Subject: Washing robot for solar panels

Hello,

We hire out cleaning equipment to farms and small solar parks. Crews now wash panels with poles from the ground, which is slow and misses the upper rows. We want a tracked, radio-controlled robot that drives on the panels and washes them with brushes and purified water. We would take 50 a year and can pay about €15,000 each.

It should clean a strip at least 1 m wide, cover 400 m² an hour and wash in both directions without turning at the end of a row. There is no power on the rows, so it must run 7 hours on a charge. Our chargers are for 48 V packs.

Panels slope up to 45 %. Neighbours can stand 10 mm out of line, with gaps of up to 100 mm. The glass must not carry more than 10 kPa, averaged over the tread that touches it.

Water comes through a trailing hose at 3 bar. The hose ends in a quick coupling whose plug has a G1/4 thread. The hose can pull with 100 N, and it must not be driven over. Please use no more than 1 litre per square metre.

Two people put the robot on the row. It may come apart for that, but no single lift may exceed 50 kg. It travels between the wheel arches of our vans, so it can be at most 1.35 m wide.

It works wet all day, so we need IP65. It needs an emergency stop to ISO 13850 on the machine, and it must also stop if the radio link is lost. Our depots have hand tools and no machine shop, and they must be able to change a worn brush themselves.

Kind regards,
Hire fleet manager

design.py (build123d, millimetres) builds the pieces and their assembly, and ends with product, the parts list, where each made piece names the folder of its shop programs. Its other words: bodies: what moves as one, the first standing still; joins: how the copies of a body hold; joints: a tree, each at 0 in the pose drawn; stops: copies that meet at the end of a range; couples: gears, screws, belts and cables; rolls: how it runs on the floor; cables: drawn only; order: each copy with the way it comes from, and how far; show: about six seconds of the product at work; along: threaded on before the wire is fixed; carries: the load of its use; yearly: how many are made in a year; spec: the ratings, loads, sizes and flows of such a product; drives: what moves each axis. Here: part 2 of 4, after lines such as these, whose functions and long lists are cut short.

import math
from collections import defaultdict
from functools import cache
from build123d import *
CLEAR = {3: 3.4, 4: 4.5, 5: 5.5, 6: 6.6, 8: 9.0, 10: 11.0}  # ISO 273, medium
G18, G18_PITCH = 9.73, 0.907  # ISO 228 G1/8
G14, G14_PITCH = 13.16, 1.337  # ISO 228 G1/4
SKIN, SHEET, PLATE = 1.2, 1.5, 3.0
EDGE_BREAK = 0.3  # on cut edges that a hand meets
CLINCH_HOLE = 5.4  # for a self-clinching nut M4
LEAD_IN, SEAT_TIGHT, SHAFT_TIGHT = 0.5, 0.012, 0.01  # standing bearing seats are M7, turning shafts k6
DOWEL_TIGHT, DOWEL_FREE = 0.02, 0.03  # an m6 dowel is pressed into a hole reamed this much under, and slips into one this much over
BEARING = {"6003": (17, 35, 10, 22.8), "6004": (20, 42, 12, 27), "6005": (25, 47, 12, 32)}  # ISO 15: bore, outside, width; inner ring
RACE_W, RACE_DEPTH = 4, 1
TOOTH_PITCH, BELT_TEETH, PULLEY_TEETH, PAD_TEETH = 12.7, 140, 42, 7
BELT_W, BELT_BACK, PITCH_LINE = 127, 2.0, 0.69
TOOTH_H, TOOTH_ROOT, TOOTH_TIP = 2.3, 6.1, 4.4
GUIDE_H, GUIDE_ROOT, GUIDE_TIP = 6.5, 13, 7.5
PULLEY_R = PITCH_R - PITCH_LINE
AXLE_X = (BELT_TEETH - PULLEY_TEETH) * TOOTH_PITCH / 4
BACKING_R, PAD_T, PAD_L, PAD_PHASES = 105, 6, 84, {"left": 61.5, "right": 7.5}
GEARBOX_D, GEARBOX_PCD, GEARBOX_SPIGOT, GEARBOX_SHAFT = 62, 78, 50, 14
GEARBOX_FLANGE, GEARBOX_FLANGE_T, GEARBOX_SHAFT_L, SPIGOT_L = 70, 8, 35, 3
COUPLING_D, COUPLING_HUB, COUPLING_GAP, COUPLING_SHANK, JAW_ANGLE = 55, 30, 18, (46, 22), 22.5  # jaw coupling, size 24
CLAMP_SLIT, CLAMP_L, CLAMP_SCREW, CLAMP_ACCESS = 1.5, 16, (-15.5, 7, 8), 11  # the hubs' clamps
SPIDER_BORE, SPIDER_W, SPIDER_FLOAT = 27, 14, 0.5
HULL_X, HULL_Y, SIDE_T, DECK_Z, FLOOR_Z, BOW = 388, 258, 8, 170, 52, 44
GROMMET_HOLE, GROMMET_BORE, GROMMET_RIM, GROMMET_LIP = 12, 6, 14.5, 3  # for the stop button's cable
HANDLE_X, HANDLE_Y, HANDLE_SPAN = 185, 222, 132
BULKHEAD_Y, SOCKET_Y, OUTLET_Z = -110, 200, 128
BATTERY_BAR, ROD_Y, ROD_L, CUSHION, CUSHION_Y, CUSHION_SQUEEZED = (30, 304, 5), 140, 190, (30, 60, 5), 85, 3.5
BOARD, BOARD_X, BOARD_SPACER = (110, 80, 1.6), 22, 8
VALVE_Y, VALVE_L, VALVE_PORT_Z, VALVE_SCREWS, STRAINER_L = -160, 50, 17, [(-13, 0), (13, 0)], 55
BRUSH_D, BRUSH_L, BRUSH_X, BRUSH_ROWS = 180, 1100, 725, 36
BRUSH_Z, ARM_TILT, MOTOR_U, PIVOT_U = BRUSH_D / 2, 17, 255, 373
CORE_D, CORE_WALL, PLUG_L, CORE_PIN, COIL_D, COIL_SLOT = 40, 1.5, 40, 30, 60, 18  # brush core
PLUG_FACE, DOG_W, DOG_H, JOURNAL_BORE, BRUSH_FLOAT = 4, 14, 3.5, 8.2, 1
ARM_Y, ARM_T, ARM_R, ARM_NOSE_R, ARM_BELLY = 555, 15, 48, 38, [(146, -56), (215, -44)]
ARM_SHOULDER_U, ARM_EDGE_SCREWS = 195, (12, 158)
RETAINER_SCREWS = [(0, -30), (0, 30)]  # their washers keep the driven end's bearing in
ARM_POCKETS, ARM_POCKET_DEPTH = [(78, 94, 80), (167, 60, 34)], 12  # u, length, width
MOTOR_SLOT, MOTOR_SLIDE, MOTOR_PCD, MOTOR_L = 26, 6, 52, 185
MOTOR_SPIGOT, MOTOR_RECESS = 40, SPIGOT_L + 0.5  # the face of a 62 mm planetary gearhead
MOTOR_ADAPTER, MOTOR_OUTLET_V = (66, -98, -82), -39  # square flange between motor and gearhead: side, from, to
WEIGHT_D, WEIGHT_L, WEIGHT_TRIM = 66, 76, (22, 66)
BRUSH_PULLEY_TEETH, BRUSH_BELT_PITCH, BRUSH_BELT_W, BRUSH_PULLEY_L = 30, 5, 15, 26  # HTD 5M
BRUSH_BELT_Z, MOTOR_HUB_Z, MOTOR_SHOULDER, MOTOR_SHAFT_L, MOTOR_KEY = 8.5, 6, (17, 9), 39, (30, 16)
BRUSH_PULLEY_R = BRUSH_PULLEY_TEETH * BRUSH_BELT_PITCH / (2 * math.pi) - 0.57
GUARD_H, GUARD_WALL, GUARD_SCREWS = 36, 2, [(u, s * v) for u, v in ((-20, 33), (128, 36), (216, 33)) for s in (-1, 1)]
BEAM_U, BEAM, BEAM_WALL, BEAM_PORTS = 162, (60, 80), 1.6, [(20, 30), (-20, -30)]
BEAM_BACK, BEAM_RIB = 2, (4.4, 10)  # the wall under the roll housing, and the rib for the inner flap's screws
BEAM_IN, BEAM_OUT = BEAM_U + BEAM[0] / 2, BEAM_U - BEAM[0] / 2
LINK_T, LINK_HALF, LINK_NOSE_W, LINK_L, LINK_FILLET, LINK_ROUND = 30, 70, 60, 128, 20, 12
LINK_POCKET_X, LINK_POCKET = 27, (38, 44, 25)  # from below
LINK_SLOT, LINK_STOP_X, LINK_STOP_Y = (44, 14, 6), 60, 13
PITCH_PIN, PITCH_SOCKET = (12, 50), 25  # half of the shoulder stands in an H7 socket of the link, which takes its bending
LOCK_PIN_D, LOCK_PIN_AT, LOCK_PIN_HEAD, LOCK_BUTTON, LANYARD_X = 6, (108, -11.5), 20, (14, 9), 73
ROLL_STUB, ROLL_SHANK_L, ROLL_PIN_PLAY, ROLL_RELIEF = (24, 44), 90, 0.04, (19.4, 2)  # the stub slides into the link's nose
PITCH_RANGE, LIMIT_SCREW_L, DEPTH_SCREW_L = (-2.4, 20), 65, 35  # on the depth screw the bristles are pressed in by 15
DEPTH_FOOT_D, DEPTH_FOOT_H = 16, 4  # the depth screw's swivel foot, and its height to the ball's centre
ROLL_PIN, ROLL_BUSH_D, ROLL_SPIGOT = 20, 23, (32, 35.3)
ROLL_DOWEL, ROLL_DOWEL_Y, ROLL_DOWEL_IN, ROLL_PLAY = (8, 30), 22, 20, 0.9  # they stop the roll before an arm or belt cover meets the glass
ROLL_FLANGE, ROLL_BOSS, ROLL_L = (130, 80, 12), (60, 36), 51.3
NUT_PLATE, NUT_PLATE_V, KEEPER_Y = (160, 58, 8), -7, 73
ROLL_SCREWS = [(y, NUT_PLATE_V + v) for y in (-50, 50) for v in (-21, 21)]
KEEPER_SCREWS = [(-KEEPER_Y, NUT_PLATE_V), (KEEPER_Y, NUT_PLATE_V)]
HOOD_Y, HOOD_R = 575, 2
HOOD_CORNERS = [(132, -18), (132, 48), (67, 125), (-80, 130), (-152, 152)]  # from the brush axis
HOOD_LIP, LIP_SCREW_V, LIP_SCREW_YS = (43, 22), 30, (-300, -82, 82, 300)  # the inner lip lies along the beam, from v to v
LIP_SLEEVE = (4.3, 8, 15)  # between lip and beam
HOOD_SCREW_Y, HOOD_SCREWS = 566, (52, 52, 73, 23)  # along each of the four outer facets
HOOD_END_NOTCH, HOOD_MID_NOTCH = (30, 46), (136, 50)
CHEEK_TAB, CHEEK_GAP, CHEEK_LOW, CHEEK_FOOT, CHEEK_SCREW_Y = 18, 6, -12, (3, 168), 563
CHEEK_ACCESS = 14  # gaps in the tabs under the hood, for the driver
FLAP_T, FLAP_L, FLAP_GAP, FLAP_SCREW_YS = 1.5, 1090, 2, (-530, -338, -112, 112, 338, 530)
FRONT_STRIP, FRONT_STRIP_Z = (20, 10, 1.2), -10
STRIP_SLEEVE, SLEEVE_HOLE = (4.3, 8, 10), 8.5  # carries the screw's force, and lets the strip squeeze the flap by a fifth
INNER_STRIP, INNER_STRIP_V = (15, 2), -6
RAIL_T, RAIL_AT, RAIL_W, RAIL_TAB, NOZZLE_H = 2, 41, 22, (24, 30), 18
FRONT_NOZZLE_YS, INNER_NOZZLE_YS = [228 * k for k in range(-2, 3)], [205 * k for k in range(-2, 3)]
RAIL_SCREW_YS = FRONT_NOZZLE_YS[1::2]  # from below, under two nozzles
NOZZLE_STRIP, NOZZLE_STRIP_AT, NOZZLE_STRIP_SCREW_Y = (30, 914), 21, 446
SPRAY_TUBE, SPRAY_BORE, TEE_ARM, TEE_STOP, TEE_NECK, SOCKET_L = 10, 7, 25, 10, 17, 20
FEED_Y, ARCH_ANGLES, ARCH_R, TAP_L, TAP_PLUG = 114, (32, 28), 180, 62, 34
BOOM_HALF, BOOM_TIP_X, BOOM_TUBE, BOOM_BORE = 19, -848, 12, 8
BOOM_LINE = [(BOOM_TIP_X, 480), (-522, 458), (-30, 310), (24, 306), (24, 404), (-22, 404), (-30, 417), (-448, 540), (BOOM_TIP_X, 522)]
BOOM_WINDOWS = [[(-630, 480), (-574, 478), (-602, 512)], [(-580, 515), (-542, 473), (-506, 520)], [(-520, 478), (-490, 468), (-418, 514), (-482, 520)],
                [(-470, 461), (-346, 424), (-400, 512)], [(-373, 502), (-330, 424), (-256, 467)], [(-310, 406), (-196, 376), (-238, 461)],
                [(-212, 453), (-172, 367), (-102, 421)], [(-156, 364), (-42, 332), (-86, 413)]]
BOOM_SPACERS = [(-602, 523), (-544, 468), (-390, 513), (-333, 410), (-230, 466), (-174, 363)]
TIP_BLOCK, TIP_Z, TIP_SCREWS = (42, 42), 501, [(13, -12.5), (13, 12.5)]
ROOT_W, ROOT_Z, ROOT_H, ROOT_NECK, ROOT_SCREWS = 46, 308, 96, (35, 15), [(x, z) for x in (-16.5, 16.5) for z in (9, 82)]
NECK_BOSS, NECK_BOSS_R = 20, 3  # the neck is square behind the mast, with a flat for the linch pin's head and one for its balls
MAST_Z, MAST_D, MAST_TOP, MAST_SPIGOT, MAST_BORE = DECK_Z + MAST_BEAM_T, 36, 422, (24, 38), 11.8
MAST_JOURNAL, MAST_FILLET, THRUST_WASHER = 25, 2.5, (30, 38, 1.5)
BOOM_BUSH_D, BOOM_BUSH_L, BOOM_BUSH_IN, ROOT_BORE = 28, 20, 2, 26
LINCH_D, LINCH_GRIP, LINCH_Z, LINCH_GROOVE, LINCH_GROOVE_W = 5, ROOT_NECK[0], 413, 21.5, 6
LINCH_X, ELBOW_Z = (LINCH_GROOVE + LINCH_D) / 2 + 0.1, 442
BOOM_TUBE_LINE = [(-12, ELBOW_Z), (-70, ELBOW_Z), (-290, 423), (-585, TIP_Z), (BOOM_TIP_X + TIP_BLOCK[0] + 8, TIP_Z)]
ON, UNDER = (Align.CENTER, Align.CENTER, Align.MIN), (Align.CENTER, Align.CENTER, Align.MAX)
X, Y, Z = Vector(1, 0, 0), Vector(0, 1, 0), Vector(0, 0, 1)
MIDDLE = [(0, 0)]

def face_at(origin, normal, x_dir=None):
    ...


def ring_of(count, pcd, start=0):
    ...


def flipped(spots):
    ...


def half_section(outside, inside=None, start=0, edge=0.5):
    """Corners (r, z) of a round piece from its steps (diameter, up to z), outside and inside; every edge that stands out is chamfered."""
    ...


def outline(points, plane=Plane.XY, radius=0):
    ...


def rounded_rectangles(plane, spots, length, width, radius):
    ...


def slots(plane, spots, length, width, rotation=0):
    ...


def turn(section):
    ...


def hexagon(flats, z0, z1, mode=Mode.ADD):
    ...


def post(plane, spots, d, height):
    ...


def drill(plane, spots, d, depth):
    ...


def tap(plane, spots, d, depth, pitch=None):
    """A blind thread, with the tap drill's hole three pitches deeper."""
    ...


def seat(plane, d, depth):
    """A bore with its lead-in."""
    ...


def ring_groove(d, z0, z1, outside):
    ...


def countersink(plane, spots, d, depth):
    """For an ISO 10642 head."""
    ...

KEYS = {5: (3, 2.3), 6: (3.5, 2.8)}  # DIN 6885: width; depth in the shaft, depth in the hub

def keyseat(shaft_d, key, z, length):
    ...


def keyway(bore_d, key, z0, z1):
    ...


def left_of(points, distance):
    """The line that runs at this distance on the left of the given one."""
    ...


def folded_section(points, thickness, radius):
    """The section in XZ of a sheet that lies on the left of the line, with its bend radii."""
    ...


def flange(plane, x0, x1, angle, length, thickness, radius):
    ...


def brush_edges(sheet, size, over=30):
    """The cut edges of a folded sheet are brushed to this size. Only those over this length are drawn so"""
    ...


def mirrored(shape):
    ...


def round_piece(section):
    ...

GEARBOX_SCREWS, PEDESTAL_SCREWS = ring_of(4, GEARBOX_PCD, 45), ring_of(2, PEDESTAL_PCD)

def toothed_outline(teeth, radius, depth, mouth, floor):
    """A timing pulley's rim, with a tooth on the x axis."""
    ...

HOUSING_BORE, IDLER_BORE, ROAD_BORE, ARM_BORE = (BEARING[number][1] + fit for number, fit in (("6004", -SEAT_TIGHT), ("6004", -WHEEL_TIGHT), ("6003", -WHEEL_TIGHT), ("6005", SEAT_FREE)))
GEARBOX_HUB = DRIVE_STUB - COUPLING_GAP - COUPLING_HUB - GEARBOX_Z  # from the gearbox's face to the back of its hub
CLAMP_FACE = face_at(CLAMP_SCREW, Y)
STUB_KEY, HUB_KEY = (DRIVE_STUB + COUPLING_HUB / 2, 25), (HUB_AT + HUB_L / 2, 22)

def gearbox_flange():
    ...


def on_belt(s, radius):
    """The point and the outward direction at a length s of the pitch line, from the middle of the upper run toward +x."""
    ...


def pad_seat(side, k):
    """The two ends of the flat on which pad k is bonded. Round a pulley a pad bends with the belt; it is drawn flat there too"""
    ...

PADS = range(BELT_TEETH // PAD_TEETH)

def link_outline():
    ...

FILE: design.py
def link_slot():
    return slots(Plane.XY.offset(LINK_T / 2), [(LINK_STOP_X, LINK_STOP_Y)], *LINK_SLOT[:2])


def link_pocket():
    return rounded_rectangles(Plane.XY.offset(-LINK_T / 2), [(LINK_POCKET_X, 0)], *LINK_POCKET[:2], 10)


def link_flank(s):
    """A screw on either flank takes the lock pin's lanyard."""
    return face_at((LANYARD_X, s * LINK_NOSE_W / 2, 0), Y * s)


ROLL_DOWELS = [(-ROLL_DOWEL_Y, 0), (ROLL_DOWEL_Y, 0)]


@cache
def make_head_link():
    """Pitches about y on the feet and stays on the hull. The head's roll pin slides into its nose, where the lock pin crosses it."""
    with BuildPart() as link:
        extrude(link_outline(), LINK_T / 2, both=True)
        fillet(link.edges().filter_by(Axis.Y).group_by(Axis.X)[0], LINK_ROUND)
        extrude(link_pocket(), LINK_POCKET[2], mode=Mode.SUBTRACT)
        extrude(link_slot(), -LINK_SLOT[2], mode=Mode.SUBTRACT)
        drill(Plane.XY.offset(LINK_T / 2), [(LINK_STOP_X, LINK_STOP_Y)], 8, LINK_T)
        drill(Plane.XY.offset(LINK_T / 2), [(LINK_STOP_X, -LINK_STOP_Y)], 6, LINK_T)
        for s in (-1, 1):
            end = face_at((0, s * LINK_HALF, 0), Y * s)
            seat(end, PITCH_PIN[0], PITCH_SOCKET)
            tap(end.offset(-PITCH_SOCKET), MIDDLE, 10, 19)
            tap(link_flank(s), MIDDLE, 5, 12)
        nose = face_at((LINK_L, 0, 0), X)
        seat(nose, *ROLL_STUB)
        drill(Plane.XY.offset(LINK_T / 2), [LOCK_PIN_AT], LOCK_PIN_D + 0.1, LINK_T)
        drill(nose, ROLL_DOWELS, ROLL_DOWEL[0] - DOWEL_TIGHT, ROLL_DOWEL_IN)
    return link.part


LOCK_GROOVE_W, LOCK_GROOVE_Z = LOCK_PIN_D + 0.4, LOCK_PIN_AT[0] - LINK_L
LOCK_GROOVE_D = 2 * abs(LOCK_PIN_AT[1]) - LOCK_GROOVE_W


def roll_pin_section(stock=0):
    return half_section([(ROLL_STUB[0] - ROLL_PIN_PLAY + stock, 0), (ROLL_PIN - ROLL_PIN_PLAY + stock, ROLL_SHANK_L)], start=-ROLL_STUB[1], edge=1.5)


@cache
def make_roll_pin():
    """Stays in the head's bushes, between its shoulder at z = 0 and a washer. The groove takes the lock pin at any turn"""
    with BuildPart() as pin:
        turn(roll_pin_section())
        revolve(slots(Plane.XZ, [(LOCK_GROOVE_D / 2 + LOCK_GROOVE_W, LOCK_GROOVE_Z)], 2 * LOCK_GROOVE_W, LOCK_GROOVE_W), Axis.Z, mode=Mode.SUBTRACT)
        ring_groove(ROLL_RELIEF[0], 0, ROLL_RELIEF[1], ROLL_STUB[0])
        tap(Plane.XY.offset(ROLL_SHANK_L), MIDDLE, 8, 16)
    return pin.part


def roll_flange():
    return rounded_rectangles(Plane.XY, MIDDLE, *ROLL_FLANGE[:2], 6)


def roll_boss():
    return rounded_rectangles(Plane.XY, MIDDLE, *ROLL_BOSS, 10)


ROLL_STOP_HOLE = (ROLL_DOWEL[0] + 2 * ROLL_PLAY, 9)  # the floors of these holes keep the dowels in


@cache
def make_roll_housing():
    """Stands on the beam's inner face, located by its spigot."""
    with BuildPart() as housing:
        extrude(roll_flange(), ROLL_FLANGE[2])
        extrude(roll_boss(), ROLL_L)
        turn(half_section([(ROLL_SPIGOT[0], 1)], start=-ROLL_SPIGOT[1], edge=LEAD_IN))
        seat(Plane.XY.offset(ROLL_L), ROLL_BUSH_D, ROLL_L)
        seat(face_at((0, 0, -ROLL_SPIGOT[1]), -Z), ROLL_BUSH_D, ROLL_SPIGOT[1])
        drill(Plane.XY.offset(ROLL_L), ROLL_DOWELS, *ROLL_STOP_HOLE)
        drill(Plane.XY.offset(ROLL_FLANGE[2]), ROLL_SCREWS, CLEAR[6], ROLL_FLANGE[2])
    return housing.part


@cache
def make_nut_plate():
    """Lies inside the beam; the roll housing's screws clamp the wall between it and the flange"""
    with BuildPart() as plate:
        extrude(rounded_rectangles(Plane.XY, [(0, NUT_PLATE_V)], *NUT_PLATE[:2], 4), -NUT_PLATE[2])
        drill(Plane.XY, MIDDLE, ROLL_SPIGOT[0] + 1.5, NUT_PLATE[2])
        drill(Plane.XY, ROLL_SCREWS, 6, NUT_PLATE[2])
        drill(Plane.XY, KEEPER_SCREWS, 4, NUT_PLATE[2])
    return plate.part


# Heads

def beam_room():
    """The hollows of the beam's profile; in two corners a screw port stands on two ribs."""
    with BuildSketch() as room:
        with Locations(((BEAM_WALL - BEAM_BACK) / 2, 0)):
            RectangleRounded(BEAM[0] - BEAM_WALL - BEAM_BACK, BEAM[1] - 2 * BEAM_WALL, 1.5)
        with Locations((-BEAM[0] / 2, INNER_STRIP_V)):
            RectangleRounded(2 * BEAM_RIB[0], BEAM_RIB[1], 1.5, mode=Mode.SUBTRACT)
        with Locations(*BEAM_PORTS):
            Circle(6.5, mode=Mode.SUBTRACT)
        for du, dv in ((7, 0), (0, 7)):
            with Locations(*[(u + math.copysign(du, u), v + math.copysign(dv, v)) for u, v in BEAM_PORTS]):
                Rectangle(du or 2, dv or 2, mode=Mode.SUBTRACT)
    return room.sketch


@cache
def make_head_beam():
    """Extruded box along z, u along x and v along y."""
    with BuildPart() as beam:
        extrude(rounded_rectangles(Plane.XY, MIDDLE, *BEAM, 3), ARM_Y, both=True)
        extrude(beam_room(), ARM_Y, both=True, mode=Mode.SUBTRACT)
        drill(Plane.XY.offset(ARM_Y), BEAM_PORTS, 6.8, 2 * ARM_Y)
        drill(Plane.XY.offset(ARM_Y), BEAM_PORTS, 8, 20)
        drill(face_at((0, 0, -ARM_Y), -Z), flipped(BEAM_PORTS), 8, 20)
        back = face_at((BEAM[0] / 2, 0, 0), X, -Z)
        drill(back, MIDDLE, ROLL_SPIGOT[0] + 0.2, BEAM_BACK)
        drill(back, ROLL_SCREWS, CLEAR[6], BEAM_BACK)
        drill(back, KEEPER_SCREWS, CLEAR[4], BEAM_BACK)
        drill(back, [(y, LIP_SCREW_V) for y in LIP_SCREW_YS], 3.3, BEAM[0] / 2 - BEAM_PORTS[0][0])
        drill(face_at((-BEAM[0] / 2, 0, 0), -X, Z), [(y, INNER_STRIP_V) for y in FLAP_SCREW_YS], 3.3, BEAM_RIB[0])
    return beam.part


MOTOR_SCREWS = ring_of(4, MOTOR_PCD, 45)


def arm_outline():
    with BuildSketch() as sketch:
        with BuildLine():
            nose = CenterArc((MOTOR_U, 0), ARM_NOSE_R, -80, 160)
            heel = CenterArc((0, 0), ARM_R, 90, 177)
            Polyline(nose @ 1, (ARM_SHOULDER_U, ARM_R), heel @ 0)
            Polyline(heel @ 1, *ARM_BELLY, nose @ 0)
        make_face()
    return sketch.sketch


def arm_pockets():
    return [rounded_rectangles(Plane.XY, [(u, 0)], length, width, 10) for u, length, width in ARM_POCKETS]


def arm_slots():
    """The motor slides in these to tension the belt."""
    return [slots(Plane.XY, [(MOTOR_U, 0)], MOTOR_SLOT + MOTOR_SLIDE, MOTOR_SLOT),
            slots(Plane.XY, [(MOTOR_U + u, v) for u, v in MOTOR_SCREWS], CLEAR[5] + MOTOR_SLIDE / 2, CLEAR[5])]


def motor_recess():
    """Guides the gearhead's spigot as far as its screws slide"""
    return slots(Plane.XY, [(MOTOR_U, 0)], MOTOR_SPIGOT + 0.1 + MOTOR_SLIDE / 2, MOTOR_SPIGOT + 0.1)


@cache
def make_arm_a():
    """Inner face at z = 0. Both arms of a head take either the motor or the counterweight."""
    with BuildPart() as arm:
        extrude(arm_outline(), ARM_T, dir=Z)
        for pocket in arm_pockets():
            extrude(pocket, ARM_POCKET_DEPTH, mode=Mode.SUBTRACT)
        for cut in arm_slots():
            extrude(cut, ARM_T, mode=Mode.SUBTRACT)
        extrude(motor_recess(), MOTOR_RECESS, mode=Mode.SUBTRACT)
        outer = Plane.XY.offset(ARM_T)
        seat(outer, ARM_BORE, BEARING["6005"][2])
        drill(outer, MIDDLE, 42, ARM_T)
        countersink(outer, [(BEAM_U + u, v) for u, v in BEAM_PORTS], 8, ARM_T)
        tap(outer, GUARD_SCREWS, 4, 9)
        tap(outer, RETAINER_SCREWS, 5, 10)
        tap(face_at((0, ARM_R, CHEEK_SCREW_Y - ARM_Y), Y), [(u, 0) for u in ARM_EDGE_SCREWS], 5, 11)
    return arm.part


@cache
def make_arm_b():
    return mirrored(make_arm_a())


COUNTERWEIGHT = half_section([(WEIGHT_D, 0), (MOTOR_SLOT - 0.4, ARM_T - 1)], start=-WEIGHT_L, edge=1)


@cache
def make_counterweight():
    """Balances the gearmotor about the head's roll axis."""
    with BuildPart() as weight:
        turn(COUNTERWEIGHT)
        tap(Plane.XY, MOTOR_SCREWS, 5, 12)
        drill(face_at((0, 0, -WEIGHT_L), -Z), MIDDLE, *WEIGHT_TRIM)
    return weight.part


MOTOR_SPACER_L = ARM_T + MOTOR_HUB_Z - MOTOR_SHOULDER[1]
MOTOR_SPACER = half_section([(20, MOTOR_SPACER_L)], [(GEARBOX_SHAFT + 0.2, MOTOR_SPACER_L)], edge=0.3)


@cache
def make_motor_spacer():
    """The motor pulley is clamped against it, in line with the brush's"""
    return round_piece(MOTOR_SPACER)


def guard_outline(inset):
    lean = math.degrees(math.asin((ARM_R - ARM_NOSE_R) / MOTOR_U))
    with BuildSketch() as sketch:
        with BuildLine():
            nose = CenterArc((MOTOR_U, 0), ARM_NOSE_R - inset, lean - 90, 180 - 2 * lean)
            heel = CenterArc((0, 0), ARM_R - inset, 90 - lean, 180 + 2 * lean)
            Line(nose @ 1, heel @ 0)
            Line(heel @ 1, nose @ 0)
        make_face()
    return sketch.sketch


GUARD_SEAT = 8


@cache
def make_belt_cover():
    with BuildPart() as guard:
        extrude(guard_outline(0.5), GUARD_H, dir=Z)
        fillet(guard.edges().group_by(Axis.Z)[-1], 3)
        extrude(guard_outline(0.5 + GUARD_WALL), GUARD_H - GUARD_WALL, dir=Z, mode=Mode.SUBTRACT)
        post(Plane.XY, GUARD_SCREWS, 11.6, GUARD_H - 1)
        drill(Plane.XY.offset(GUARD_H), GUARD_SCREWS, CLEAR[4], GUARD_H)
        drill(Plane.XY.offset(GUARD_H), GUARD_SCREWS, 8, GUARD_H - GUARD_SEAT)
    return guard.part


# The journals stay in the arms. The roller slides onto their dogs from below, and a screw through each draws it tight.
# Both inner rings are pressed on and clamped by those screws. The driven end's bearing locates the roller; the idle end's outer ring
# floats in its greased seat. z = 0 is the end of the core
JOURNAL_SEAT = (ARM_Y + ARM_T - 12 - BRUSH_L / 2, ARM_Y + ARM_T - BRUSH_L / 2)
JOURNAL_END, DOG_FLOOR = JOURNAL_SEAT[1] + BRUSH_PULLEY_L - 0.5, PLUG_FACE - DOG_H - 0.2
CORE_PLUG = half_section([(CORE_D - 2 * CORE_WALL - 0.3, 0), (CORE_D - 1, PLUG_FACE)], start=-PLUG_L)
IDLE_JOURNAL = half_section([(30, JOURNAL_SEAT[0] + BRUSH_FLOAT), (25 + SHAFT_TIGHT, JOURNAL_SEAT[1] + BRUSH_FLOAT - 0.5)], start=PLUG_FACE - DOG_H)
DRIVE_JOURNAL = half_section([(30, JOURNAL_SEAT[0]), (25 + SHAFT_TIGHT, JOURNAL_SEAT[1] - 0.5), (19.97, JOURNAL_END)], start=PLUG_FACE - DOG_H)
CORE_PINS = [(0, s * (BRUSH_L / 2 - CORE_PIN)) for s in (-1, 1)]
JOURNAL_KEY = (JOURNAL_SEAT[1] + 12, 18)


@cache
def make_brush_core():
    with BuildPart() as core:
        Cylinder(CORE_D / 2, BRUSH_L)
        drill(Plane.XY.offset(BRUSH_L / 2), MIDDLE, CORE_D - 2 * CORE_WALL, BRUSH_L)
        drill(face_at((0, CORE_D / 2, 0), Y), CORE_PINS, 6, CORE_D)
    return core.part


@cache
def make_core_plug():
    with BuildPart() as plug:
        turn(CORE_PLUG)
        with Locations((0, 0, DOG_FLOOR)):
            Box(DOG_W + 0.2, CORE_D, PLUG_FACE, align=ON, mode=Mode.SUBTRACT)
        drill(face_at((0, CORE_D / 2, -CORE_PIN), Y), MIDDLE, 6, CORE_D)
        tap(Plane.XY.offset(DOG_FLOOR), MIDDLE, 8, 16)
    return plug.part


def journal_blank(section):
    turn(section)
    drill(Plane.XY.offset(JOURNAL_END), MIDDLE, JOURNAL_BORE, JOURNAL_END)
    with Locations(*[(s * (DOG_W + CORE_D) / 2, 0, 0) for s in (-1, 1)]):
        Box(CORE_D, CORE_D, PLUG_FACE, align=ON, mode=Mode.SUBTRACT)


@cache
def make_idle_journal():
    with BuildPart() as journal:
        journal_blank(IDLE_JOURNAL)
    return journal.part


@cache
def make_drive_journal():
    with BuildPart() as journal:
        journal_blank(DRIVE_JOURNAL)
        keyseat(20, 6, *JOURNAL_KEY)
    return journal.part


def arm_point(u, v):
    """A point of the arm, in the hood's section."""
    return Vector(-u, v).rotate(Axis.Z, -ARM_TILT)


HOOD_LINE = HOOD_CORNERS + [tuple(arm_point(BEAM_IN + LIP_SLEEVE[2] + SKIN, v))[:2] for v in HOOD_LIP]


def facet(start, end):
    """The hood's outer face between two neighbouring corners of its line, with x running from the first."""
    a, b = (Vector(HOOD_LINE[k][0], 0, HOOD_LINE[k][1]) for k in (start, end))
    along = (b - a).normalized()
    return Plane(a, x_dir=along, z_dir=along.cross(Y) * (start - end))


SKIRT, FRONT_FACET, TOP_FACET, RISING_FACET, INNER_FACET = facet(1, 0), facet(2, 1), facet(2, 3), facet(3, 4), facet(4, 5)
OUTER_FACETS, LIP_FACET = (SKIRT, FRONT_FACET, TOP_FACET, RISING_FACET), facet(5, 6)
LIP_SCREWS = [(HOOD_LIP[0] - LIP_SCREW_V, y) for y in LIP_SCREW_YS]
FLAP_SCREWS = [(HOOD_LINE[1][1] - FRONT_STRIP_Z, y) for y in FLAP_SCREW_YS]
RAIL_SCREWS = [(HOOD_SCREWS[1], y) for y in RAIL_SCREW_YS]
STRIP_NOZZLES = [(NOZZLE_STRIP_AT, y) for y in INNER_NOZZLE_YS]
STRIP_SCREWS = [(NOZZLE_STRIP_AT, s * NOZZLE_STRIP_SCREW_Y) for s in (-1, 1)]


@cache
def make_hood(edge=EDGE_BREAK):
    """Round the brush's axis."""
    with BuildPart() as hood:
        extrude(folded_section(HOOD_LINE, SKIN, HOOD_R), HOOD_Y, both=True)
        for y, (width, start) in ((0, HOOD_MID_NOTCH), *((s * HOOD_Y, (2 * HOOD_END_NOTCH[0], HOOD_END_NOTCH[1])) for s in (-1, 1))):
            extrude(rounded_rectangles(INNER_FACET, [(start + 30, y)], 60, width, 2), 30, both=True, mode=Mode.SUBTRACT)
        corners = [corner for s in (-1, 1) for corner in (facet(0, 1).from_local_coords((0, s * HOOD_Y, -SKIN / 2)),
                                                          INNER_FACET.from_local_coords((HOOD_END_NOTCH[1], s * HOOD_Y, -SKIN / 2)),
                                                          facet(6, 5).from_local_coords((0, s * (HOOD_Y - HOOD_END_NOTCH[0]), -SKIN / 2)))]
        fillet([hood.edges().sort_by_distance(corner)[0] for corner in corners], 3)
        for plane, along in zip(OUTER_FACETS, HOOD_SCREWS):
            drill(plane, [(along, -HOOD_SCREW_Y), (along, HOOD_SCREW_Y)], CLEAR[5], SKIN)
        drill(FRONT_FACET, RAIL_SCREWS, CLEAR[4], SKIN)
        drill(SKIRT, FLAP_SCREWS, CLEAR[4], SKIN)
        drill(INNER_FACET, STRIP_NOZZLES, 10.5, SKIN)
        drill(INNER_FACET, STRIP_SCREWS, CLEAR[5], SKIN)
        drill(LIP_FACET, LIP_SCREWS, CLEAR[4], SKIN)
        brush_edges(hood, edge)
    return hood.part


@cache
def make_cheek_b(edge=EDGE_BREAK):
    """Closes the hood's end. Its tabs fold outward, under the hood and onto the arm's upper edge."""
    t = r = SHEET
    rim, gap = left_of(HOOD_CORNERS, SKIN + t + r), ARM_R + t + r
    rim[0] = Vector(rim[0].X, CHEEK_LOW)
    rim[4] += (rim[3] - rim[4]).normalized() * 8
    foot, along_arm = [arm_point(u, gap) for u in (CHEEK_FOOT[1], 0)], arm_point(1, 0)
    low = Vector(math.sqrt(gap ** 2 - CHEEK_LOW ** 2), CHEEK_LOW)
    with BuildPart() as cheek:
        with BuildSketch():
            with BuildLine():
                Polyline(low, *rim, *foot)
                RadiusArc(foot[1], low, gap)
            make_face()
        extrude(amount=t, dir=Z)
        for k, (a, b) in enumerate(zip(rim, rim[1:])):
            fold, ends = face_at(b, Z, (a - b).normalized()), [CHEEK_GAP * (k < 3), (a - b).length - CHEEK_GAP * (k > 0)]
            over_screws = [(arm_point(u, 0) - b).dot(along_arm) / fold.x_dir.dot(along_arm) for u in ARM_EDGE_SCREWS]
            ends = sorted(ends + [x + s * CHEEK_ACCESS / 2 for x in over_screws if ends[0] < x < ends[1] for s in (-1, 1)])
            for x0, x1 in zip(ends[::2], ends[1::2]):
                flange(fold, x0, x1, 90, CHEEK_TAB, t, r)
        flange(face_at(foot[1], Z, (foot[0] - foot[1]).normalized()), *CHEEK_FOOT, 90, ARM_T - r, t, r)
        for plane, along in zip(OUTER_FACETS, HOOD_SCREWS):
            spot, out = plane.from_local_coords((along, 0)), plane.z_dir
            drill(face_at((spot.X, spot.Z, HOOD_SCREW_Y - ARM_Y + t), (out.X, out.Z, 0), Z), MIDDLE, CLEAR[5], SKIN + t)
        for u in ARM_EDGE_SCREWS:
            drill(face_at(arm_point(u, ARM_R + t) + Z * (CHEEK_SCREW_Y - ARM_Y + t), arm_point(0, 1), Z), MIDDLE, CLEAR[5], t)
        brush_edges(cheek, edge)
    return cheek.part


@cache
def make_cheek_a(edge=EDGE_BREAK):
    return mirrored(make_cheek_b(edge))


def strip(thickness, before, after, hole):
    """Lies along y, with its row of holes on the y axis."""
    with BuildPart() as piece:
        extrude(rounded_rectangles(Plane.XY, [((after - before) / 2, 0)], before + after, FLAP_L, 2), thickness)
        drill(Plane.XY.offset(thickness), [(0, y) for y in FLAP_SCREW_YS], hole, thickness)
    return piece.part


@cache
def make_front_flap():
    return strip(FLAP_T, FRONT_STRIP[0] / 2, BRUSH_Z + FRONT_STRIP_Z - FLAP_GAP, SLEEVE_HOLE)


@cache
def make_inner_flap():
    drop = (BRUSH_Z + arm_point(BEAM_OUT, INNER_STRIP_V).Y - FLAP_GAP) / math.cos(math.radians(ARM_TILT))
    return strip(FLAP_T, INNER_STRIP[0] / 2, round(drop), CLEAR[4])


@cache
def make_inner_strip():
    return strip(INNER_STRIP[1], INNER_STRIP[0] / 2, INNER_STRIP[0] / 2, CLEAR[4])


@cache
def make_front_strip():
    """Box section that clamps the front flap and serves as a bumper."""
    w, h, wall = FRONT_STRIP
    with BuildPart() as bar:
        extrude(rounded_rectangles(Plane.XZ, [(0, h / 2)], w, h, 1), FLAP_L / 2, both=True)
        with Locations((0, 0, h / 2)):
            Box(w - 2 * wall, FLAP_L, h - 2 * wall, mode=Mode.SUBTRACT)
        chamfer(bar.faces().filter_by(Axis.Y).edges(), EDGE_BREAK)
        drill(Plane.XY.offset(h), [(0, y) for y in FLAP_SCREW_YS], CLEAR[4], wall)
        drill(Plane.XY.offset(wall), [(0, y) for y in FLAP_SCREW_YS], SLEEVE_HOLE, wall)
    return bar.part


@cache
def make_nozzle_rail(edge=EDGE_BREAK):
    """x runs down the hood's front facet; five tabs hold the nozzles."""
    t = RAIL_T
    with BuildPart() as tab:
        Box(t, RAIL_TAB[0], t, align=(Align.MIN, Align.CENTER, Align.MIN))
        flange(face_at((0, 0, 0), Z, Y), -RAIL_TAB[0] / 2, RAIL_TAB[0] / 2, 90, RAIL_TAB[1] - 2 * t, t, t)
        brush_edges(tab, edge, over=20)
    with BuildPart() as rail:
        extrude(rounded_rectangles(Plane.XY, [(RAIL_W / 2, 0)], RAIL_W, 2 * HOOD_Y - 2, 2), t)
        brush_edges(rail, edge)
        with Locations(*[(0, y, 0) for y in FRONT_NOZZLE_YS]):
            add(tab.part)
        drill(face_at((-t, 0, NOZZLE_H), X), [(y, 0) for y in FRONT_NOZZLE_YS], 10.5, t)
        drill(Plane.XY.offset(t), [(HOOD_SCREWS[1] - RAIL_AT, s * HOOD_SCREW_Y) for s in (-1, 1)], CLEAR[5], t)
        drill(Plane.XY.offset(t), [(x - RAIL_AT, y) for x, y in RAIL_SCREWS], CLINCH_HOLE, t)
    return rail.part


@cache
def make_nozzle_strip():
    with BuildPart() as piece:
        extrude(rounded_rectangles(Plane.XY, [(NOZZLE_STRIP_AT, 0)], *NOZZLE_STRIP, 4), RAIL_T)
        drill(Plane.XY.offset(RAIL_T), STRIP_NOZZLES, 10.5, RAIL_T)
        drill(Plane.XY.offset(RAIL_T), STRIP_SCREWS, CLEAR[5], RAIL_T)
    return piece.part


# Boom

BOOM_SCREWS = BOOM_SPACERS + [(BOOM_TIP_X + x, TIP_Z + z) for x, z in TIP_SCREWS] + [(x, ROOT_Z + z) for x, z in ROOT_SCREWS]

BOOM_SPACER = half_section([(10, 2 * BOOM_HALF)])
MAST_SHOULDER, MAST_GROOVE = ROOT_Z - THRUST_WASHER[2] - MAST_Z, [LINCH_Z - MAST_Z + s * LINCH_GROOVE_W / 2 for s in (-1, 1)]
MAST = half_section([(MAST_SPIGOT[0], 0), (MAST_D, MAST_SHOULDER), (MAST_JOURNAL - 0.06, MAST_TOP - MAST_Z)], [(MAST_BORE, MAST_TOP - MAST_Z)], start=-MAST_SPIGOT[1])


@cache
def make_boom_plate():
    root = Plane((0, -ROOT_Z, 0))
    with BuildPart() as plate:
        extrude(outline(BOOM_LINE, root, 2), PLATE, dir=Z)
        for window in BOOM_WINDOWS:
            extrude(outline(window, root, 4), PLATE, dir=Z, mode=Mode.SUBTRACT)
        drill(root.offset(PLATE), BOOM_SCREWS, CLEAR[5], PLATE)
    return plate.part


@cache
def make_boom_spacer():
    with BuildPart() as spacer:
        turn(BOOM_SPACER)
        for end in (Plane.XY.offset(2 * BOOM_HALF), face_at((0, 0, 0), -Z)):
            tap(end, MIDDLE, 5, 11)
    return spacer.part


@cache
def make_tip_block():
    """The water passes along x."""
    length, height = TIP_BLOCK
    with BuildPart() as block:
        Box(length, 2 * BOOM_HALF, height, align=(Align.MIN, Align.CENTER, Align.CENTER))
        drill(face_at((length, 0, 0), X), MIDDLE, MAST_BORE, length)
        drill(face_at((length, 0, 0), X), MIDDLE, G14, 12)
        drill(face_at((0, 0, 0), -X), MIDDLE, G14, 12)
        for s in (-1, 1):
            tap(face_at((0, s * BOOM_HALF, 0), Y * s), TIP_SCREWS, 5, 11)
    return block.part


def root_neck():
    neck_d = ROOT_NECK[0]
    with BuildSketch(Plane.XY.offset(ROOT_H)) as sketch:
        Circle(neck_d / 2)
        Rectangle(NECK_BOSS, neck_d, align=(Align.MIN, Align.CENTER))
        fillet(sketch.vertices().group_by(Axis.X)[-1], NECK_BOSS_R)
    return sketch.sketch


@cache
def make_root_block():
    neck_d, neck_h = ROOT_NECK
    with BuildPart() as block:
        Box(ROOT_W, 2 * BOOM_HALF, ROOT_H, align=ON)
        extrude(root_neck(), neck_h)
        drill(Plane.XY.offset(ROOT_H), MIDDLE, ROOT_BORE, ROOT_H)
        seat(Plane.XY.offset(ROOT_H + neck_h), BOOM_BUSH_D, neck_h + BOOM_BUSH_L)
        seat(face_at((0, 0, 0), -Z), BOOM_BUSH_D, BOOM_BUSH_IN + BOOM_BUSH_L)
        drill(face_at((LINCH_X, neck_d / 2, LINCH_Z - ROOT_Z), Y), MIDDLE, LINCH_D + 0.1, neck_d)
        for s in (-1, 1):
            tap(face_at((0, s * BOOM_HALF, 0), Y * s), [(x, -s * z) for x, z in ROOT_SCREWS], 5, 11)
    return block.part


@cache
def make_mast():
    """Hollow spindle."""
    with BuildPart() as mast:
        turn(MAST)
        fillet([e for e in mast.edges().filter_by(GeomType.CIRCLE) if e.radius < MAST_JOURNAL / 2 and abs(e.arc_center.Z - MAST_SHOULDER) < 0.01], MAST_FILLET)
        ring_groove(LINCH_GROOVE, *MAST_GROOVE, MAST_D)
        drill(Plane.XY.offset(MAST_TOP - MAST_Z), MIDDLE, G14, 11)
        drill(face_at((0, 0, -MAST_SPIGOT[1]), -Z), MIDDLE, G14, 11)
    return mast.part


# Bought parts: fasteners, bearings and keys

def screw(d, length, head, socket):
    """head: its corners (r, z) from the shank outward and up."""
    with BuildPart() as piece:
        turn([(0, -length), (d * 0.38, -length), (d / 2, d * 0.12 - length), *head, (0, head[-1][1])])
        hexagon(socket, head[-1][1] - 0.35 * d, head[-1][1], Mode.SUBTRACT)
    return piece.part


BUTTON_HEADS = {4: (7.6, 2.5), 5: (9.5, 3), 6: (10.5, 4), 8: (14, 5)}  # ISO 7380: head, key
CAP_HEADS = {3: (5.5, 2.5), 4: (7, 3), 5: (8.5, 4), 6: (10, 5), 8: (13, 6), 10: (16, 8)}  # ISO 4762: head, key
HEXAGON_HEADS = {5: (8, 3.5)}  # ISO 4017: flats, height
SHOULDER_SCREWS = {12: (10, 16, 18, 9, 6)}  # ISO 7379: thread, its length, head, its height, key


@cache
def make_button_screw(d, length):
    r, h = BUTTON_HEADS[d][0] / 2, 0.55 * d
    return screw(d, length, [(d / 2, 0), (r, 0), (r, 0.15 * h), (0.88 * r, 0.5 * h), (0.7 * r, 0.8 * h), (0.48 * r, h)], BUTTON_HEADS[d][1])


@cache
def make_cap_screw(d, length):
    r = CAP_HEADS[d][0] / 2
    return screw(d, length, [(d / 2, 0), (r, 0), (r, 0.9 * d), (r - 0.1 * d, d)], CAP_HEADS[d][1])


@cache
def make_countersunk_screw(d, length):
    return screw(d, length, [(d / 2, -0.62 * d), (1.12 * d, 0)], {3: 2, 5: 3, 8: 5}[d])


@cache
def make_hexagon_screw(d, length):
    with BuildPart() as piece:
        turn(half_section([(d, 0)], start=-length, edge=0.6))
        flats, height = HEXAGON_HEADS[d]
        hexagon(flats, 0, height)
    return piece.part


@cache
def make_tapping_screw(length):
    return screw(4.2, length, [(2.1, 0), (4, 0), (4, 2), (2.6, 3.4)], 2.5)


@cache
def make_shoulder_screw(d, length):
    """z = 0 is the shoulder's foot."""
    thread, thread_l, head, head_h, key = SHOULDER_SCREWS[d]
    return screw(thread, thread_l, [(thread / 2, 0), (d / 2 - 0.02, 0), (d / 2 - 0.02, length), (head / 2, length), (head / 2, length + head_h - 1), (head / 2 - 1, length + head_h)], key)


@cache
def make_depth_screw():
    """z = 0 is the centre of the ball; the foot is drawn as it lies on the stop bar."""
    with BuildPart() as piece:
        with Locations(Rot(0, PITCH_RANGE[0] - ARM_TILT, 0) * Pos(0, 0, -DEPTH_FOOT_H)):
            Cylinder(DEPTH_FOOT_D / 2, 2, align=ON)
            with Locations((0, 0, 2)):
                Cone(DEPTH_FOOT_D / 2, 4.5, DEPTH_FOOT_H, align=ON)
        turn(half_section([(5, 4), (8, DEPTH_SCREW_L - 4)]))
        hexagon(4, DEPTH_SCREW_L - 8, DEPTH_SCREW_L, Mode.SUBTRACT)
    return piece.part


@cache
def make_nut(d, flats, height, collar=0):
    with BuildPart() as nut:
        hexagon(flats, 0, height)
        if collar:
            post(Plane.XY.offset(height), MIDDLE, 0.9 * flats, collar)
        drill(Plane.XY.offset(height + collar), MIDDLE, d, height + collar)
    return nut.part


@cache
def make_clinch_nut():
    return round_piece(half_section([(CLINCH_HOLE, 0), (7.9, 2)], [(4, 2)], start=-0.9, edge=0))


@cache
def make_rod():
    return round_piece(half_section([(6, 0)], start=-ROD_L, edge=0.6))


@cache
def make_cushion():
    """At its free thickness."""
    with BuildPart() as cushion:
        Box(*CUSHION, align=UNDER)
    return cushion.part


@cache
def make_grommet():
    steps = [(GROMMET_RIM, -PLATE), (GROMMET_HOLE, 0), (GROMMET_RIM, GROMMET_LIP)]
    return round_piece(half_section(steps, [(GROMMET_BORE, GROMMET_LIP)], start=-PLATE - GROMMET_LIP, edge=0.4))


@cache
def make_blanking_plug():
    return round_piece(half_section([(CLAMP_ACCESS, 0), (CLAMP_ACCESS + 3, 1.5)], start=-5, edge=0.4))


@cache
def make_wing_nut():
    with BuildPart() as nut:
        Cone(6, 4.8, 7.8, align=ON)
        for s in (-1, 1):
            extrude(outline([(s * 4, 2.8), (s * 15, 10), (s * 15, 13.8), (s * 10, 15.6), (s * 4, 7.8)], Plane.XZ), 1.2, both=True)
        drill(Plane.XY.offset(16), MIDDLE, 6, 16)
    return nut.part


@cache
def make_ring(bore, outside, height):
    return round_piece(half_section([(outside, height)], [(bore, height)], edge=0))


@cache
def make_pin(d, length):
    return round_piece(half_section([(d, length)], edge=0.6))


@cache
def make_key(width, length):
    """Lies along z, with its underside at x = 0."""
    with BuildPart() as key:
        extrude(slots(face_at((0, 0, 0), X, Z), MIDDLE, length, width), width)
    return key.part


@cache
def make_bush(bore, outside, length, rim=0, rim_t=0):
    """The flange, if any, stands on z = 0 and the sleeve points down."""
    steps = [(outside, 0), (rim, rim_t)] if rim else [(outside, 0)]
    return round_piece(half_section(steps, [(bore + 0.04, rim_t)], start=-length, edge=0))


@cache
def make_inner_ring(number):
    bore, _, width, shoulder = BEARING[number]
    with BuildPart() as ring:
        turn(half_section([(shoulder, width)], [(bore, width)]))
        ring_groove(shoulder - 2 * RACE_DEPTH, (width - RACE_W) / 2, (width + RACE_W) / 2, shoulder + 1)
    return ring.part


@cache
def make_outer_ring(number):
    """Cage, seals and the balls that run in the inner ring's race are drawn as part of it"""
    _, outside, width, shoulder = BEARING[number]
    lip = (shoulder + 0.1) / 2
    side = [(lip - RACE_DEPTH, (width - RACE_W + 0.1) / 2), (lip, (width - RACE_W + 0.1) / 2), (lip, 0.4), (outside / 2 - 0.5, 0), (outside / 2, 0.5)]
    return round_piece(side + [(r, width - z) for r, z in side[::-1]])


@cache
def make_lip_seal():
    return round_piece(half_section([(42, 7)], [(37, 4), (25, 5.5), (27, 7)], edge=0.3))


@cache
def make_board_spacer():
    with BuildPart() as spacer:
        hexagon(5.5, 0, BOARD_SPACER)
        post(Plane.XY.offset(-5), MIDDLE, 3, 5)
        drill(Plane.XY.offset(BOARD_SPACER), MIDDLE, 3, 6)
    return spacer.part


# Bought parts: belts, drives and brushes

def stadium(length, radius, middle=0):
    with BuildSketch() as sketch:
        with Locations((middle, 0)):
            SlotCenterToCenter(length, 2 * radius)
    return sketch.sketch


@cache
def make_track_belt():
    def point(s, radius):
        return on_belt(s, radius)[0]

    with BuildPart() as belt:
        extrude(stadium(2 * AXLE_X, PULLEY_R + BELT_BACK), BELT_W / 2, both=True)
        tooth = [(-TOOTH_ROOT / 2, 0.03), (-TOOTH_TIP / 2, -TOOTH_H), (TOOTH_TIP / 2, -TOOTH_H), (TOOTH_ROOT / 2, 0.03), (TOOTH_PITCH / 2, 0.03)]
        rim = [point((k + 0.5) * TOOTH_PITCH + ds, PULLEY_R + dr) for k in range(BELT_TEETH) for ds, dr in tooth[:4]]
        extrude(outline(rim), BELT_W, both=True, mode=Mode.SUBTRACT)
        guide = [(PULLEY_R - GUIDE_H, GUIDE_TIP / 2), (PULLEY_R + 0.5, GUIDE_ROOT / 2)]
        for s in (-1, 1):
            section = outline(guide + flipped(guide[::-1]), face_at((s * AXLE_X, 0, 0), X * s, Y * s))
            extrude(section, 2 * AXLE_X, dir=X * -s)
            revolve(section, Axis((s * AXLE_X, 0, 0), -Z), 180)
    return belt.part


@cache
def make_belt_backing(side):
    """Foam, slit between the pads. Both sides have the same one, run on by a different length."""
    rim = []
    for k in PADS:
        rim += [*pad_seat(side, k), on_belt(PAD_PHASES[side] + (k + 0.5) * PAD_TEETH * TOOTH_PITCH, BACKING_R - 5)[0]]
    with BuildPart() as backing:
        extrude(outline(rim), BELT_W / 2, both=True)
        extrude(stadium(2 * AXLE_X, PULLEY_R + BELT_BACK), BELT_W, both=True, mode=Mode.SUBTRACT)
    return backing.part


TRACK_OUTLET, CARRIER_D, CARRIER_Z = (-40, 0, -80), 40, (-24, -14)


def gearbox_room(shaft_d):
    """For the output shaft and its planet carrier."""
    drill(Plane.XY.offset(SPIGOT_L), MIDDLE, shaft_d + 0.1, SPIGOT_L - CARRIER_Z[1])
    drill(Plane.XY.offset(CARRIER_Z[1] + 0.05), MIDDLE, CARRIER_D + 0.2, CARRIER_Z[1] - CARRIER_Z[0] + 0.1)


@cache
def make_track_gearmotor():
    """Gearbox, motor and brake behind a square flange at z = 0"""
    with BuildPart() as motor:
        turn(half_section([(54, -200), (60, -168), (56, -165), (60, -88), (56, -80), (GEARBOX_D, 0), (GEARBOX_SPIGOT - 0.05, SPIGOT_L)], start=-206, edge=1))
        extrude(gearbox_flange(), -GEARBOX_FLANGE_T)
        gearbox_room(GEARBOX_SHAFT)
        drill(Plane.XY, GEARBOX_SCREWS, CLEAR[6], GEARBOX_FLANGE_T)
        with Locations(Vector(TRACK_OUTLET) + (4, 0, -10)):
            Box(24, 22, 26, align=UNDER)  # terminal box
        post(face_at(TRACK_OUTLET, -Z), MIDDLE, 14, 10)
    return motor.part


@cache
def make_track_gearmotor_shaft():
    """With its key."""
    with BuildPart() as shaft:
        turn(half_section([(CARRIER_D, CARRIER_Z[1]), (GEARBOX_SHAFT, GEARBOX_SHAFT_L)], start=CARRIER_Z[0]))
        extrude(slots(face_at((GEARBOX_SHAFT / 2 - KEYS[5][0], 0, GEARBOX_HUB + COUPLING_HUB / 2), X, Z), MIDDLE, STUB_KEY[1], 5), 5)
    return shaft.part


def jaws(z0, z1, first, step):
    """Sectors of the coupling's ring, counted in their own width."""
    for k in range(first, round(360 / JAW_ANGLE), step):
        section = outline([(SPIDER_BORE / 2 + 2, z0), (COUPLING_D / 2, z0), (COUPLING_D / 2, z1), (SPIDER_BORE / 2 + 2, z1)], Plane.XZ.rotated((0, 0, (k - 0.5) * JAW_ANGLE)))
        revolve(section, Axis.Z, JAW_ANGLE)


SPIDER_Z = ((COUPLING_GAP - SPIDER_W) / 2, (COUPLING_GAP + SPIDER_W) / 2)


@cache
def make_coupling_hub():
    """Its jaws point along z. A screw across the slit clamps it on its shaft, so the key takes no blows"""
    slit_side = (Align.MAX, Align.CENTER, Align.MIN)
    with BuildPart() as hub:
        turn(half_section([COUPLING_SHANK, (COUPLING_D, COUPLING_HUB)], [(GEARBOX_SHAFT, COUPLING_HUB)], edge=0))
        jaws(COUPLING_HUB, COUPLING_HUB + SPIDER_Z[1], 1, 4)
        keyway(GEARBOX_SHAFT, 5, 0, COUPLING_HUB)
        Box(COUPLING_D, CLAMP_SLIT, CLAMP_L, align=slit_side, mode=Mode.SUBTRACT)
        with Locations((0, 0, CLAMP_L)):
            Box(COUPLING_D, COUPLING_D, CLAMP_SLIT, align=slit_side, mode=Mode.SUBTRACT)
        drill(CLAMP_FACE.offset(COUPLING_D / 2), MIDDLE, CLAMP_ACCESS, COUPLING_D / 2)
        drill(CLAMP_FACE, MIDDLE, CLEAR[6], CLAMP_SCREW[1])
        drill(CLAMP_FACE, MIDDLE, 6, COUPLING_D)
    return hub.part


@cache
def make_coupling_spider():
    """z = 0 is a hub's face; nubs keep it in the middle of the gap"""
    with BuildPart() as spider:
        turn(half_section([(SPIDER_BORE + 4, SPIDER_Z[1])], [(SPIDER_BORE, SPIDER_Z[1])], start=SPIDER_Z[0], edge=0))
        jaws(*SPIDER_Z, 0, 2)
        post(Plane.XY.offset(SPIDER_FLOAT), ring_of(4, COUPLING_D - 10), 4, COUPLING_GAP - 2 * SPIDER_FLOAT)
    return spider.part


@cache
def make_brush_gearmotor():
    side, back, front = MOTOR_ADAPTER
    with BuildPart() as motor:
        steps = [(60, -150), (58, -148), (60, back), (GEARBOX_D, -60), (GEARBOX_D - 3, -56), (GEARBOX_D, -30), (GEARBOX_D - 3, -26), (GEARBOX_D, 0), (MOTOR_SPIGOT, SPIGOT_L)]
        turn(half_section(steps, start=-MOTOR_L, edge=1))
        extrude(rounded_rectangles(Plane.XY.offset(back), MIDDLE, side, side, 4), front - back)
        post(Plane.XY.offset(front), ring_of(4, side + 10, 45), 7, 4)  # screw heads
        extrude(rounded_rectangles(Plane.XY.offset(-MOTOR_L + 2), [(0, MOTOR_OUTLET_V + 3)], 34, 26, 3), 46)  # terminal box
        post(face_at((0, MOTOR_OUTLET_V, 2 - MOTOR_L), -Z), MIDDLE, 16, 14)
        gearbox_room(MOTOR_SHOULDER[0])
        drill(Plane.XY, MOTOR_SCREWS, 5, 12)
    return motor.part


@cache
def make_brush_gearmotor_shaft():
    with BuildPart() as shaft:
        turn(half_section([(CARRIER_D, CARRIER_Z[1]), MOTOR_SHOULDER, (GEARBOX_SHAFT, MOTOR_SHAFT_L)], start=CARRIER_Z[0]))
        keyseat(GEARBOX_SHAFT, 5, *MOTOR_KEY)
        tap(Plane.XY.offset(MOTOR_SHAFT_L), MIDDLE, 5, 12)
    return shaft.part


@cache
def make_brush_pulley(bore, key, start):
    """z = 0 is the arm's outer face"""
    with BuildPart() as pulley:
        extrude(outline(toothed_outline(BRUSH_PULLEY_TEETH, BRUSH_PULLEY_R, 2, 3.2, 2.2), Plane.XY.offset(BRUSH_BELT_Z - 1)), BRUSH_BELT_W + 2, dir=Z)
        post(Plane.XY.offset(start), MIDDLE, 31, BRUSH_PULLEY_L - start)
        for z in (BRUSH_BELT_Z - 2, BRUSH_BELT_Z + BRUSH_BELT_W + 1):
            post(Plane.XY.offset(z), MIDDLE, 2 * BRUSH_PULLEY_R + 6, 1)
        drill(Plane.XY.offset(BRUSH_PULLEY_L), MIDDLE, bore, BRUSH_PULLEY_L)
        keyway(bore, key, 0, BRUSH_PULLEY_L)
    return pulley.part


@cache
def make_brush_belt():
    """Without its teeth"""
    with BuildPart() as belt:
        extrude(stadium(MOTOR_U, BRUSH_PULLEY_R + 1.7, MOTOR_U / 2), BRUSH_BELT_W)
        extrude(stadium(MOTOR_U, BRUSH_PULLEY_R, MOTOR_U / 2), BRUSH_BELT_W, mode=Mode.SUBTRACT)
    return belt.part


@cache
def make_bristle_coil():
    """Each row of bristles as one blade"""
    root, tip = COIL_D / 2, BRUSH_D / 2 - 0.2
    row = [(root, -2), (tip, -6), (tip, 6), (root, 2)]
    with BuildPart() as coil:
        extrude(outline([Vector(p).rotate(Axis.Z, 360 * (k + 0.5) / BRUSH_ROWS) for k in range(BRUSH_ROWS) for p in row]), BRUSH_L / 2, both=True)
        drill(Plane.XY.offset(BRUSH_L / 2), MIDDLE, CORE_D + 0.2, BRUSH_L)
        across = face_at((0, BRUSH_D / 2, 0), Y)
        drill(across, CORE_PINS[:1], 6.1, BRUSH_D)
        extrude(slots(across, CORE_PINS[1:], COIL_SLOT, 6.1, 90), -BRUSH_D, mode=Mode.SUBTRACT)  # at the idle end the sleeve is free to grow
    return coil.part


@cache
def make_handle():
    half, top = HANDLE_SPAN / 2, 46
    with BuildPart() as handle:
        with BuildSketch(Plane.XZ):
            add(outline([(-half - 14, 0), (half + 14, 0), (half + 10, 24), (half - 12, top), (12 - half, top), (-half - 10, 24)], radius=4))
            add(outline([(12 - half, -9), (half - 12, -9), (half - 12, 20), (half - 24, top - 13), (24 - half, top - 13), (12 - half, 20)], radius=6), mode=Mode.SUBTRACT)
        extrude(amount=12, both=True)
        drill(face_at((0, 0, 0), -Z), [(-half, 0), (half, 0)], 6, 12)
    return handle.part


# Bought parts: water

def push_in(plane, tube, bore, start=0, stop=TEE_STOP, reach=TEE_ARM):
    """An arm of a push-in fitting with its release ring; gives the cuts of its passage, to be made last."""
    post(plane.offset(start), MIDDLE, tube + 7, reach - 3 - start)
    post(plane.offset(reach - 3), MIDDLE, tube + 2.5, 1.5)
    post(plane.offset(reach - 1.5), MIDDLE, tube + 5, 1.5)
    return [(plane.offset(reach), MIDDLE, tube, reach - stop), (plane.offset(reach), MIDDLE, bore, reach - start + bore / 2)]


def arms(ways, height=0):
    return [cut for way in ways for cut in push_in(face_at((0, 0, height), way), SPRAY_TUBE, SPRAY_BORE)]


@cache
def make_male_fitting(outlets):
    """Tee or elbow; its G1/8 stem points down from z = 0."""
    with BuildPart() as fitting:
        turn(half_section([(G18, 0), (13, TEE_NECK)], start=-7))
        hexagon(14, 0, 5)
        if outlets == 1:
            post(face_at((0, 0, TEE_NECK), -X), MIDDLE, SPRAY_TUBE + 7, 8)
        for cut in arms([X, -X][:outlets], TEE_NECK):
            drill(*cut)
        drill(Plane.XY.offset(TEE_NECK), MIDDLE, 6, TEE_NECK + 7)
    return fitting.part


@cache
def make_union_tee():
    with BuildPart() as tee:
        post(Plane.XY, MIDDLE, SPRAY_TUBE + 4, TEE_STOP)
        cuts = arms([X, -X]) + push_in(Plane.XY, SPRAY_TUBE, SPRAY_BORE, start=9)
        for cut in cuts + [(Plane.XY.offset(TEE_STOP), MIDDLE, 6, TEE_STOP)]:
            drill(*cut)
    return tee.part


@cache
def make_nozzle():
    """Its G1/8 stem points down from z = 0."""
    with BuildPart() as nozzle:
        turn(half_section([(G18, 0), (9.5, 13)], [(5, 9), (1, 13)], start=-10))
        hexagon(12, 0, 6)
        drill(Plane.XY.offset(9), MIDDLE, 5, 19)
        with Locations((0, 0, 13)):
            Box(1.2, 10, 4, mode=Mode.SUBTRACT)
    return nozzle.part


@cache
def make_tube(span):
    return make_ring(SPRAY_BORE, SPRAY_TUBE, span - 2 * TEE_STOP)


def rounded_way(corners, radius):
    """For each corner: where its bend starts, its middle and its end."""
    corners = [Vector(p) for p in corners]
    for a, b, c in zip(corners, corners[1:], corners[2:]):
        back, on = (a - b).normalized(), (c - b).normalized()
        half = math.radians(back.get_angle(on)) / 2
        yield b + back * (radius / math.tan(half)), b + (back + on).normalized() * (radius / math.sin(half) - radius), b + on * (radius / math.tan(half))


def hose(corners, radius, outside, bore):
    here = Vector(corners[0])
    with BuildPart() as piece:
        with BuildLine() as path:
            for start, middle, end in rounded_way(corners, radius):
                Line(here, start)
                ThreePointArc(start, middle, here := end)
            Line(here, corners[-1])
        with BuildSketch(Plane(corners[0], z_dir=Vector(corners[1]) - Vector(corners[0]))):
            Circle(outside / 2)
            Circle(bore / 2, mode=Mode.SUBTRACT)
        sweep(path=path.line)
    return piece.part


FRONT_TEE_AT = RAIL_AT - 2 * RAIL_T - TEE_NECK
FRONT_TEE = FRONT_FACET.from_local_coords((FRONT_TEE_AT, 0, NOZZLE_H))
INNER_TEE = INNER_FACET.from_local_coords((NOZZLE_STRIP_AT, 0, RAIL_T + SOCKET_L + TEE_NECK))
TAP_WAY, ARCH_WAY = (-X).rotate(Axis.Y, ARCH_ANGLES[0]), X.rotate(Axis.Y, -ARCH_ANGLES[1])


@cache
def make_arch_tube():
    apex = Axis(FRONT_TEE, TAP_WAY).intersect(Axis(INNER_TEE, ARCH_WAY))
    points = [FRONT_TEE + TAP_WAY * (TEE_STOP + TAP_L - 13), apex, INNER_TEE + ARCH_WAY * TEE_STOP]
    return hose(points, ARCH_R, SPRAY_TUBE, SPRAY_BORE)


@cache
def make_boom_tube():
    return hose([(x, 0, z - ROOT_Z) for x, z in BOOM_TUBE_LINE], 300, BOOM_TUBE, BOOM_BORE)


HOSE_R, PORT_Z, SPLIT_Y, BULKHEAD_X = 34, FLOOR_Z + VALVE_PORT_Z, VALVE_Y - VALVE_L / 2 - TEE_NECK, HULL_X + SHEET


@cache
def make_mast_hose():
    return hose([(0, 0, MAST_Z - MAST_SPIGOT[1] - 8), (0, 0, PORT_Z), (0, VALVE_Y + VALVE_L / 2 + STRAINER_L - 14, PORT_Z)], 45, BOOM_TUBE, BOOM_BORE)


@cache
def make_front_hose():
    """Passes over the battery tray's walls."""
    return hose([(-TEE_STOP, SPLIT_Y, PORT_Z), (-42, SPLIT_Y, PORT_Z), (-85, SPLIT_Y, 100), (-260, SPLIT_Y, 100), (-325, BULKHEAD_Y, OUTLET_Z), (-BULKHEAD_X, BULKHEAD_Y, OUTLET_Z)],
                HOSE_R, SPRAY_TUBE, SPRAY_BORE)


@cache
def make_rear_hose():
    """Passes round the control box and over the left gearmotor."""
    return hose([(TEE_STOP, SPLIT_Y, PORT_Z), (70, SPLIT_Y, PORT_Z), (190, -224, 149), (275, -224, 149), (275, BULKHEAD_Y, 149), (324, BULKHEAD_Y, 149),
                 (355, BULKHEAD_Y, OUTLET_Z), (BULKHEAD_X, BULKHEAD_Y, OUTLET_Z)], HOSE_R, SPRAY_TUBE, SPRAY_BORE)


@cache
def make_tap_body():
    """Ball valve along z, with a stem that plugs into the tee."""
    with BuildPart() as body:
        turn(half_section([(SPRAY_TUBE, 17), (17, TAP_L - 3), (13, TAP_L - 1.5), (15, TAP_L)], [(6, TAP_L - 13), (SPRAY_TUBE, TAP_L)]))
        post(face_at((0, 6, TAP_PLUG), Y), MIDDLE, 14, 4)
        drill(face_at((0, 10, TAP_PLUG), Y), MIDDLE, 10.05, 16)
    return body.part


@cache
def make_tap_lever():
    with BuildPart() as lever:
        post(face_at((0, -5.95, TAP_PLUG), Y), MIDDLE, 10, 17)
        drill(Plane.XY.offset(TAP_L), MIDDLE, 6, TAP_L)
        extrude(rounded_rectangles(face_at((0, 10.05, TAP_PLUG), Y, Z), [(-6, 0)], 32, 9, 4), 16)
    return lever.part


def threaded_end(thread, flats, length=9):
    turn(half_section([(thread, 0)], start=-length))
    hexagon(flats, 0, 7)


@cache
def make_inlet():
    with BuildPart() as plug:
        threaded_end(G14, 19)
        turn(half_section([(16, 14), (12, 24), (10, 28), (12, 33), (9, 42)], start=7))
        drill(Plane.XY.offset(42), MIDDLE, 7, 51)
    return plug.part


@cache
def make_connector():
    with BuildPart() as connector:
        threaded_end(G14, 19)
        for cut in push_in(Plane.XY, BOOM_TUBE, BOOM_BORE, start=7, stop=8, reach=23) + [(Plane.XY.offset(8), MIDDLE, BOOM_BORE, 17)]:
            drill(*cut)
    return connector.part


@cache
def make_swivel_stem():
    with BuildPart() as stem:
        threaded_end(G14, 17)
        post(Plane.XY.offset(7), MIDDLE, 11, 7)
        drill(Plane.XY.offset(14), MIDDLE, BOOM_BORE, 23)
    return stem.part


@cache
def make_swivel_elbow():
    height = ELBOW_Z - MAST_TOP
    with BuildPart() as elbow:
        turn(half_section([(24, 11), (21, height + 11)], start=7.05, edge=2.5))  # lifted, the collar lets go of the stem
        cuts = push_in(face_at((0, 0, height), -X), BOOM_TUBE, BOOM_BORE, stop=12, reach=28)
        for cut in cuts + [(Plane.XY.offset(14.05), MIDDLE, 11.05, 8), (Plane.XY.offset(height), MIDDLE, BOOM_BORE, height)]:
            drill(*cut)
    return elbow.part
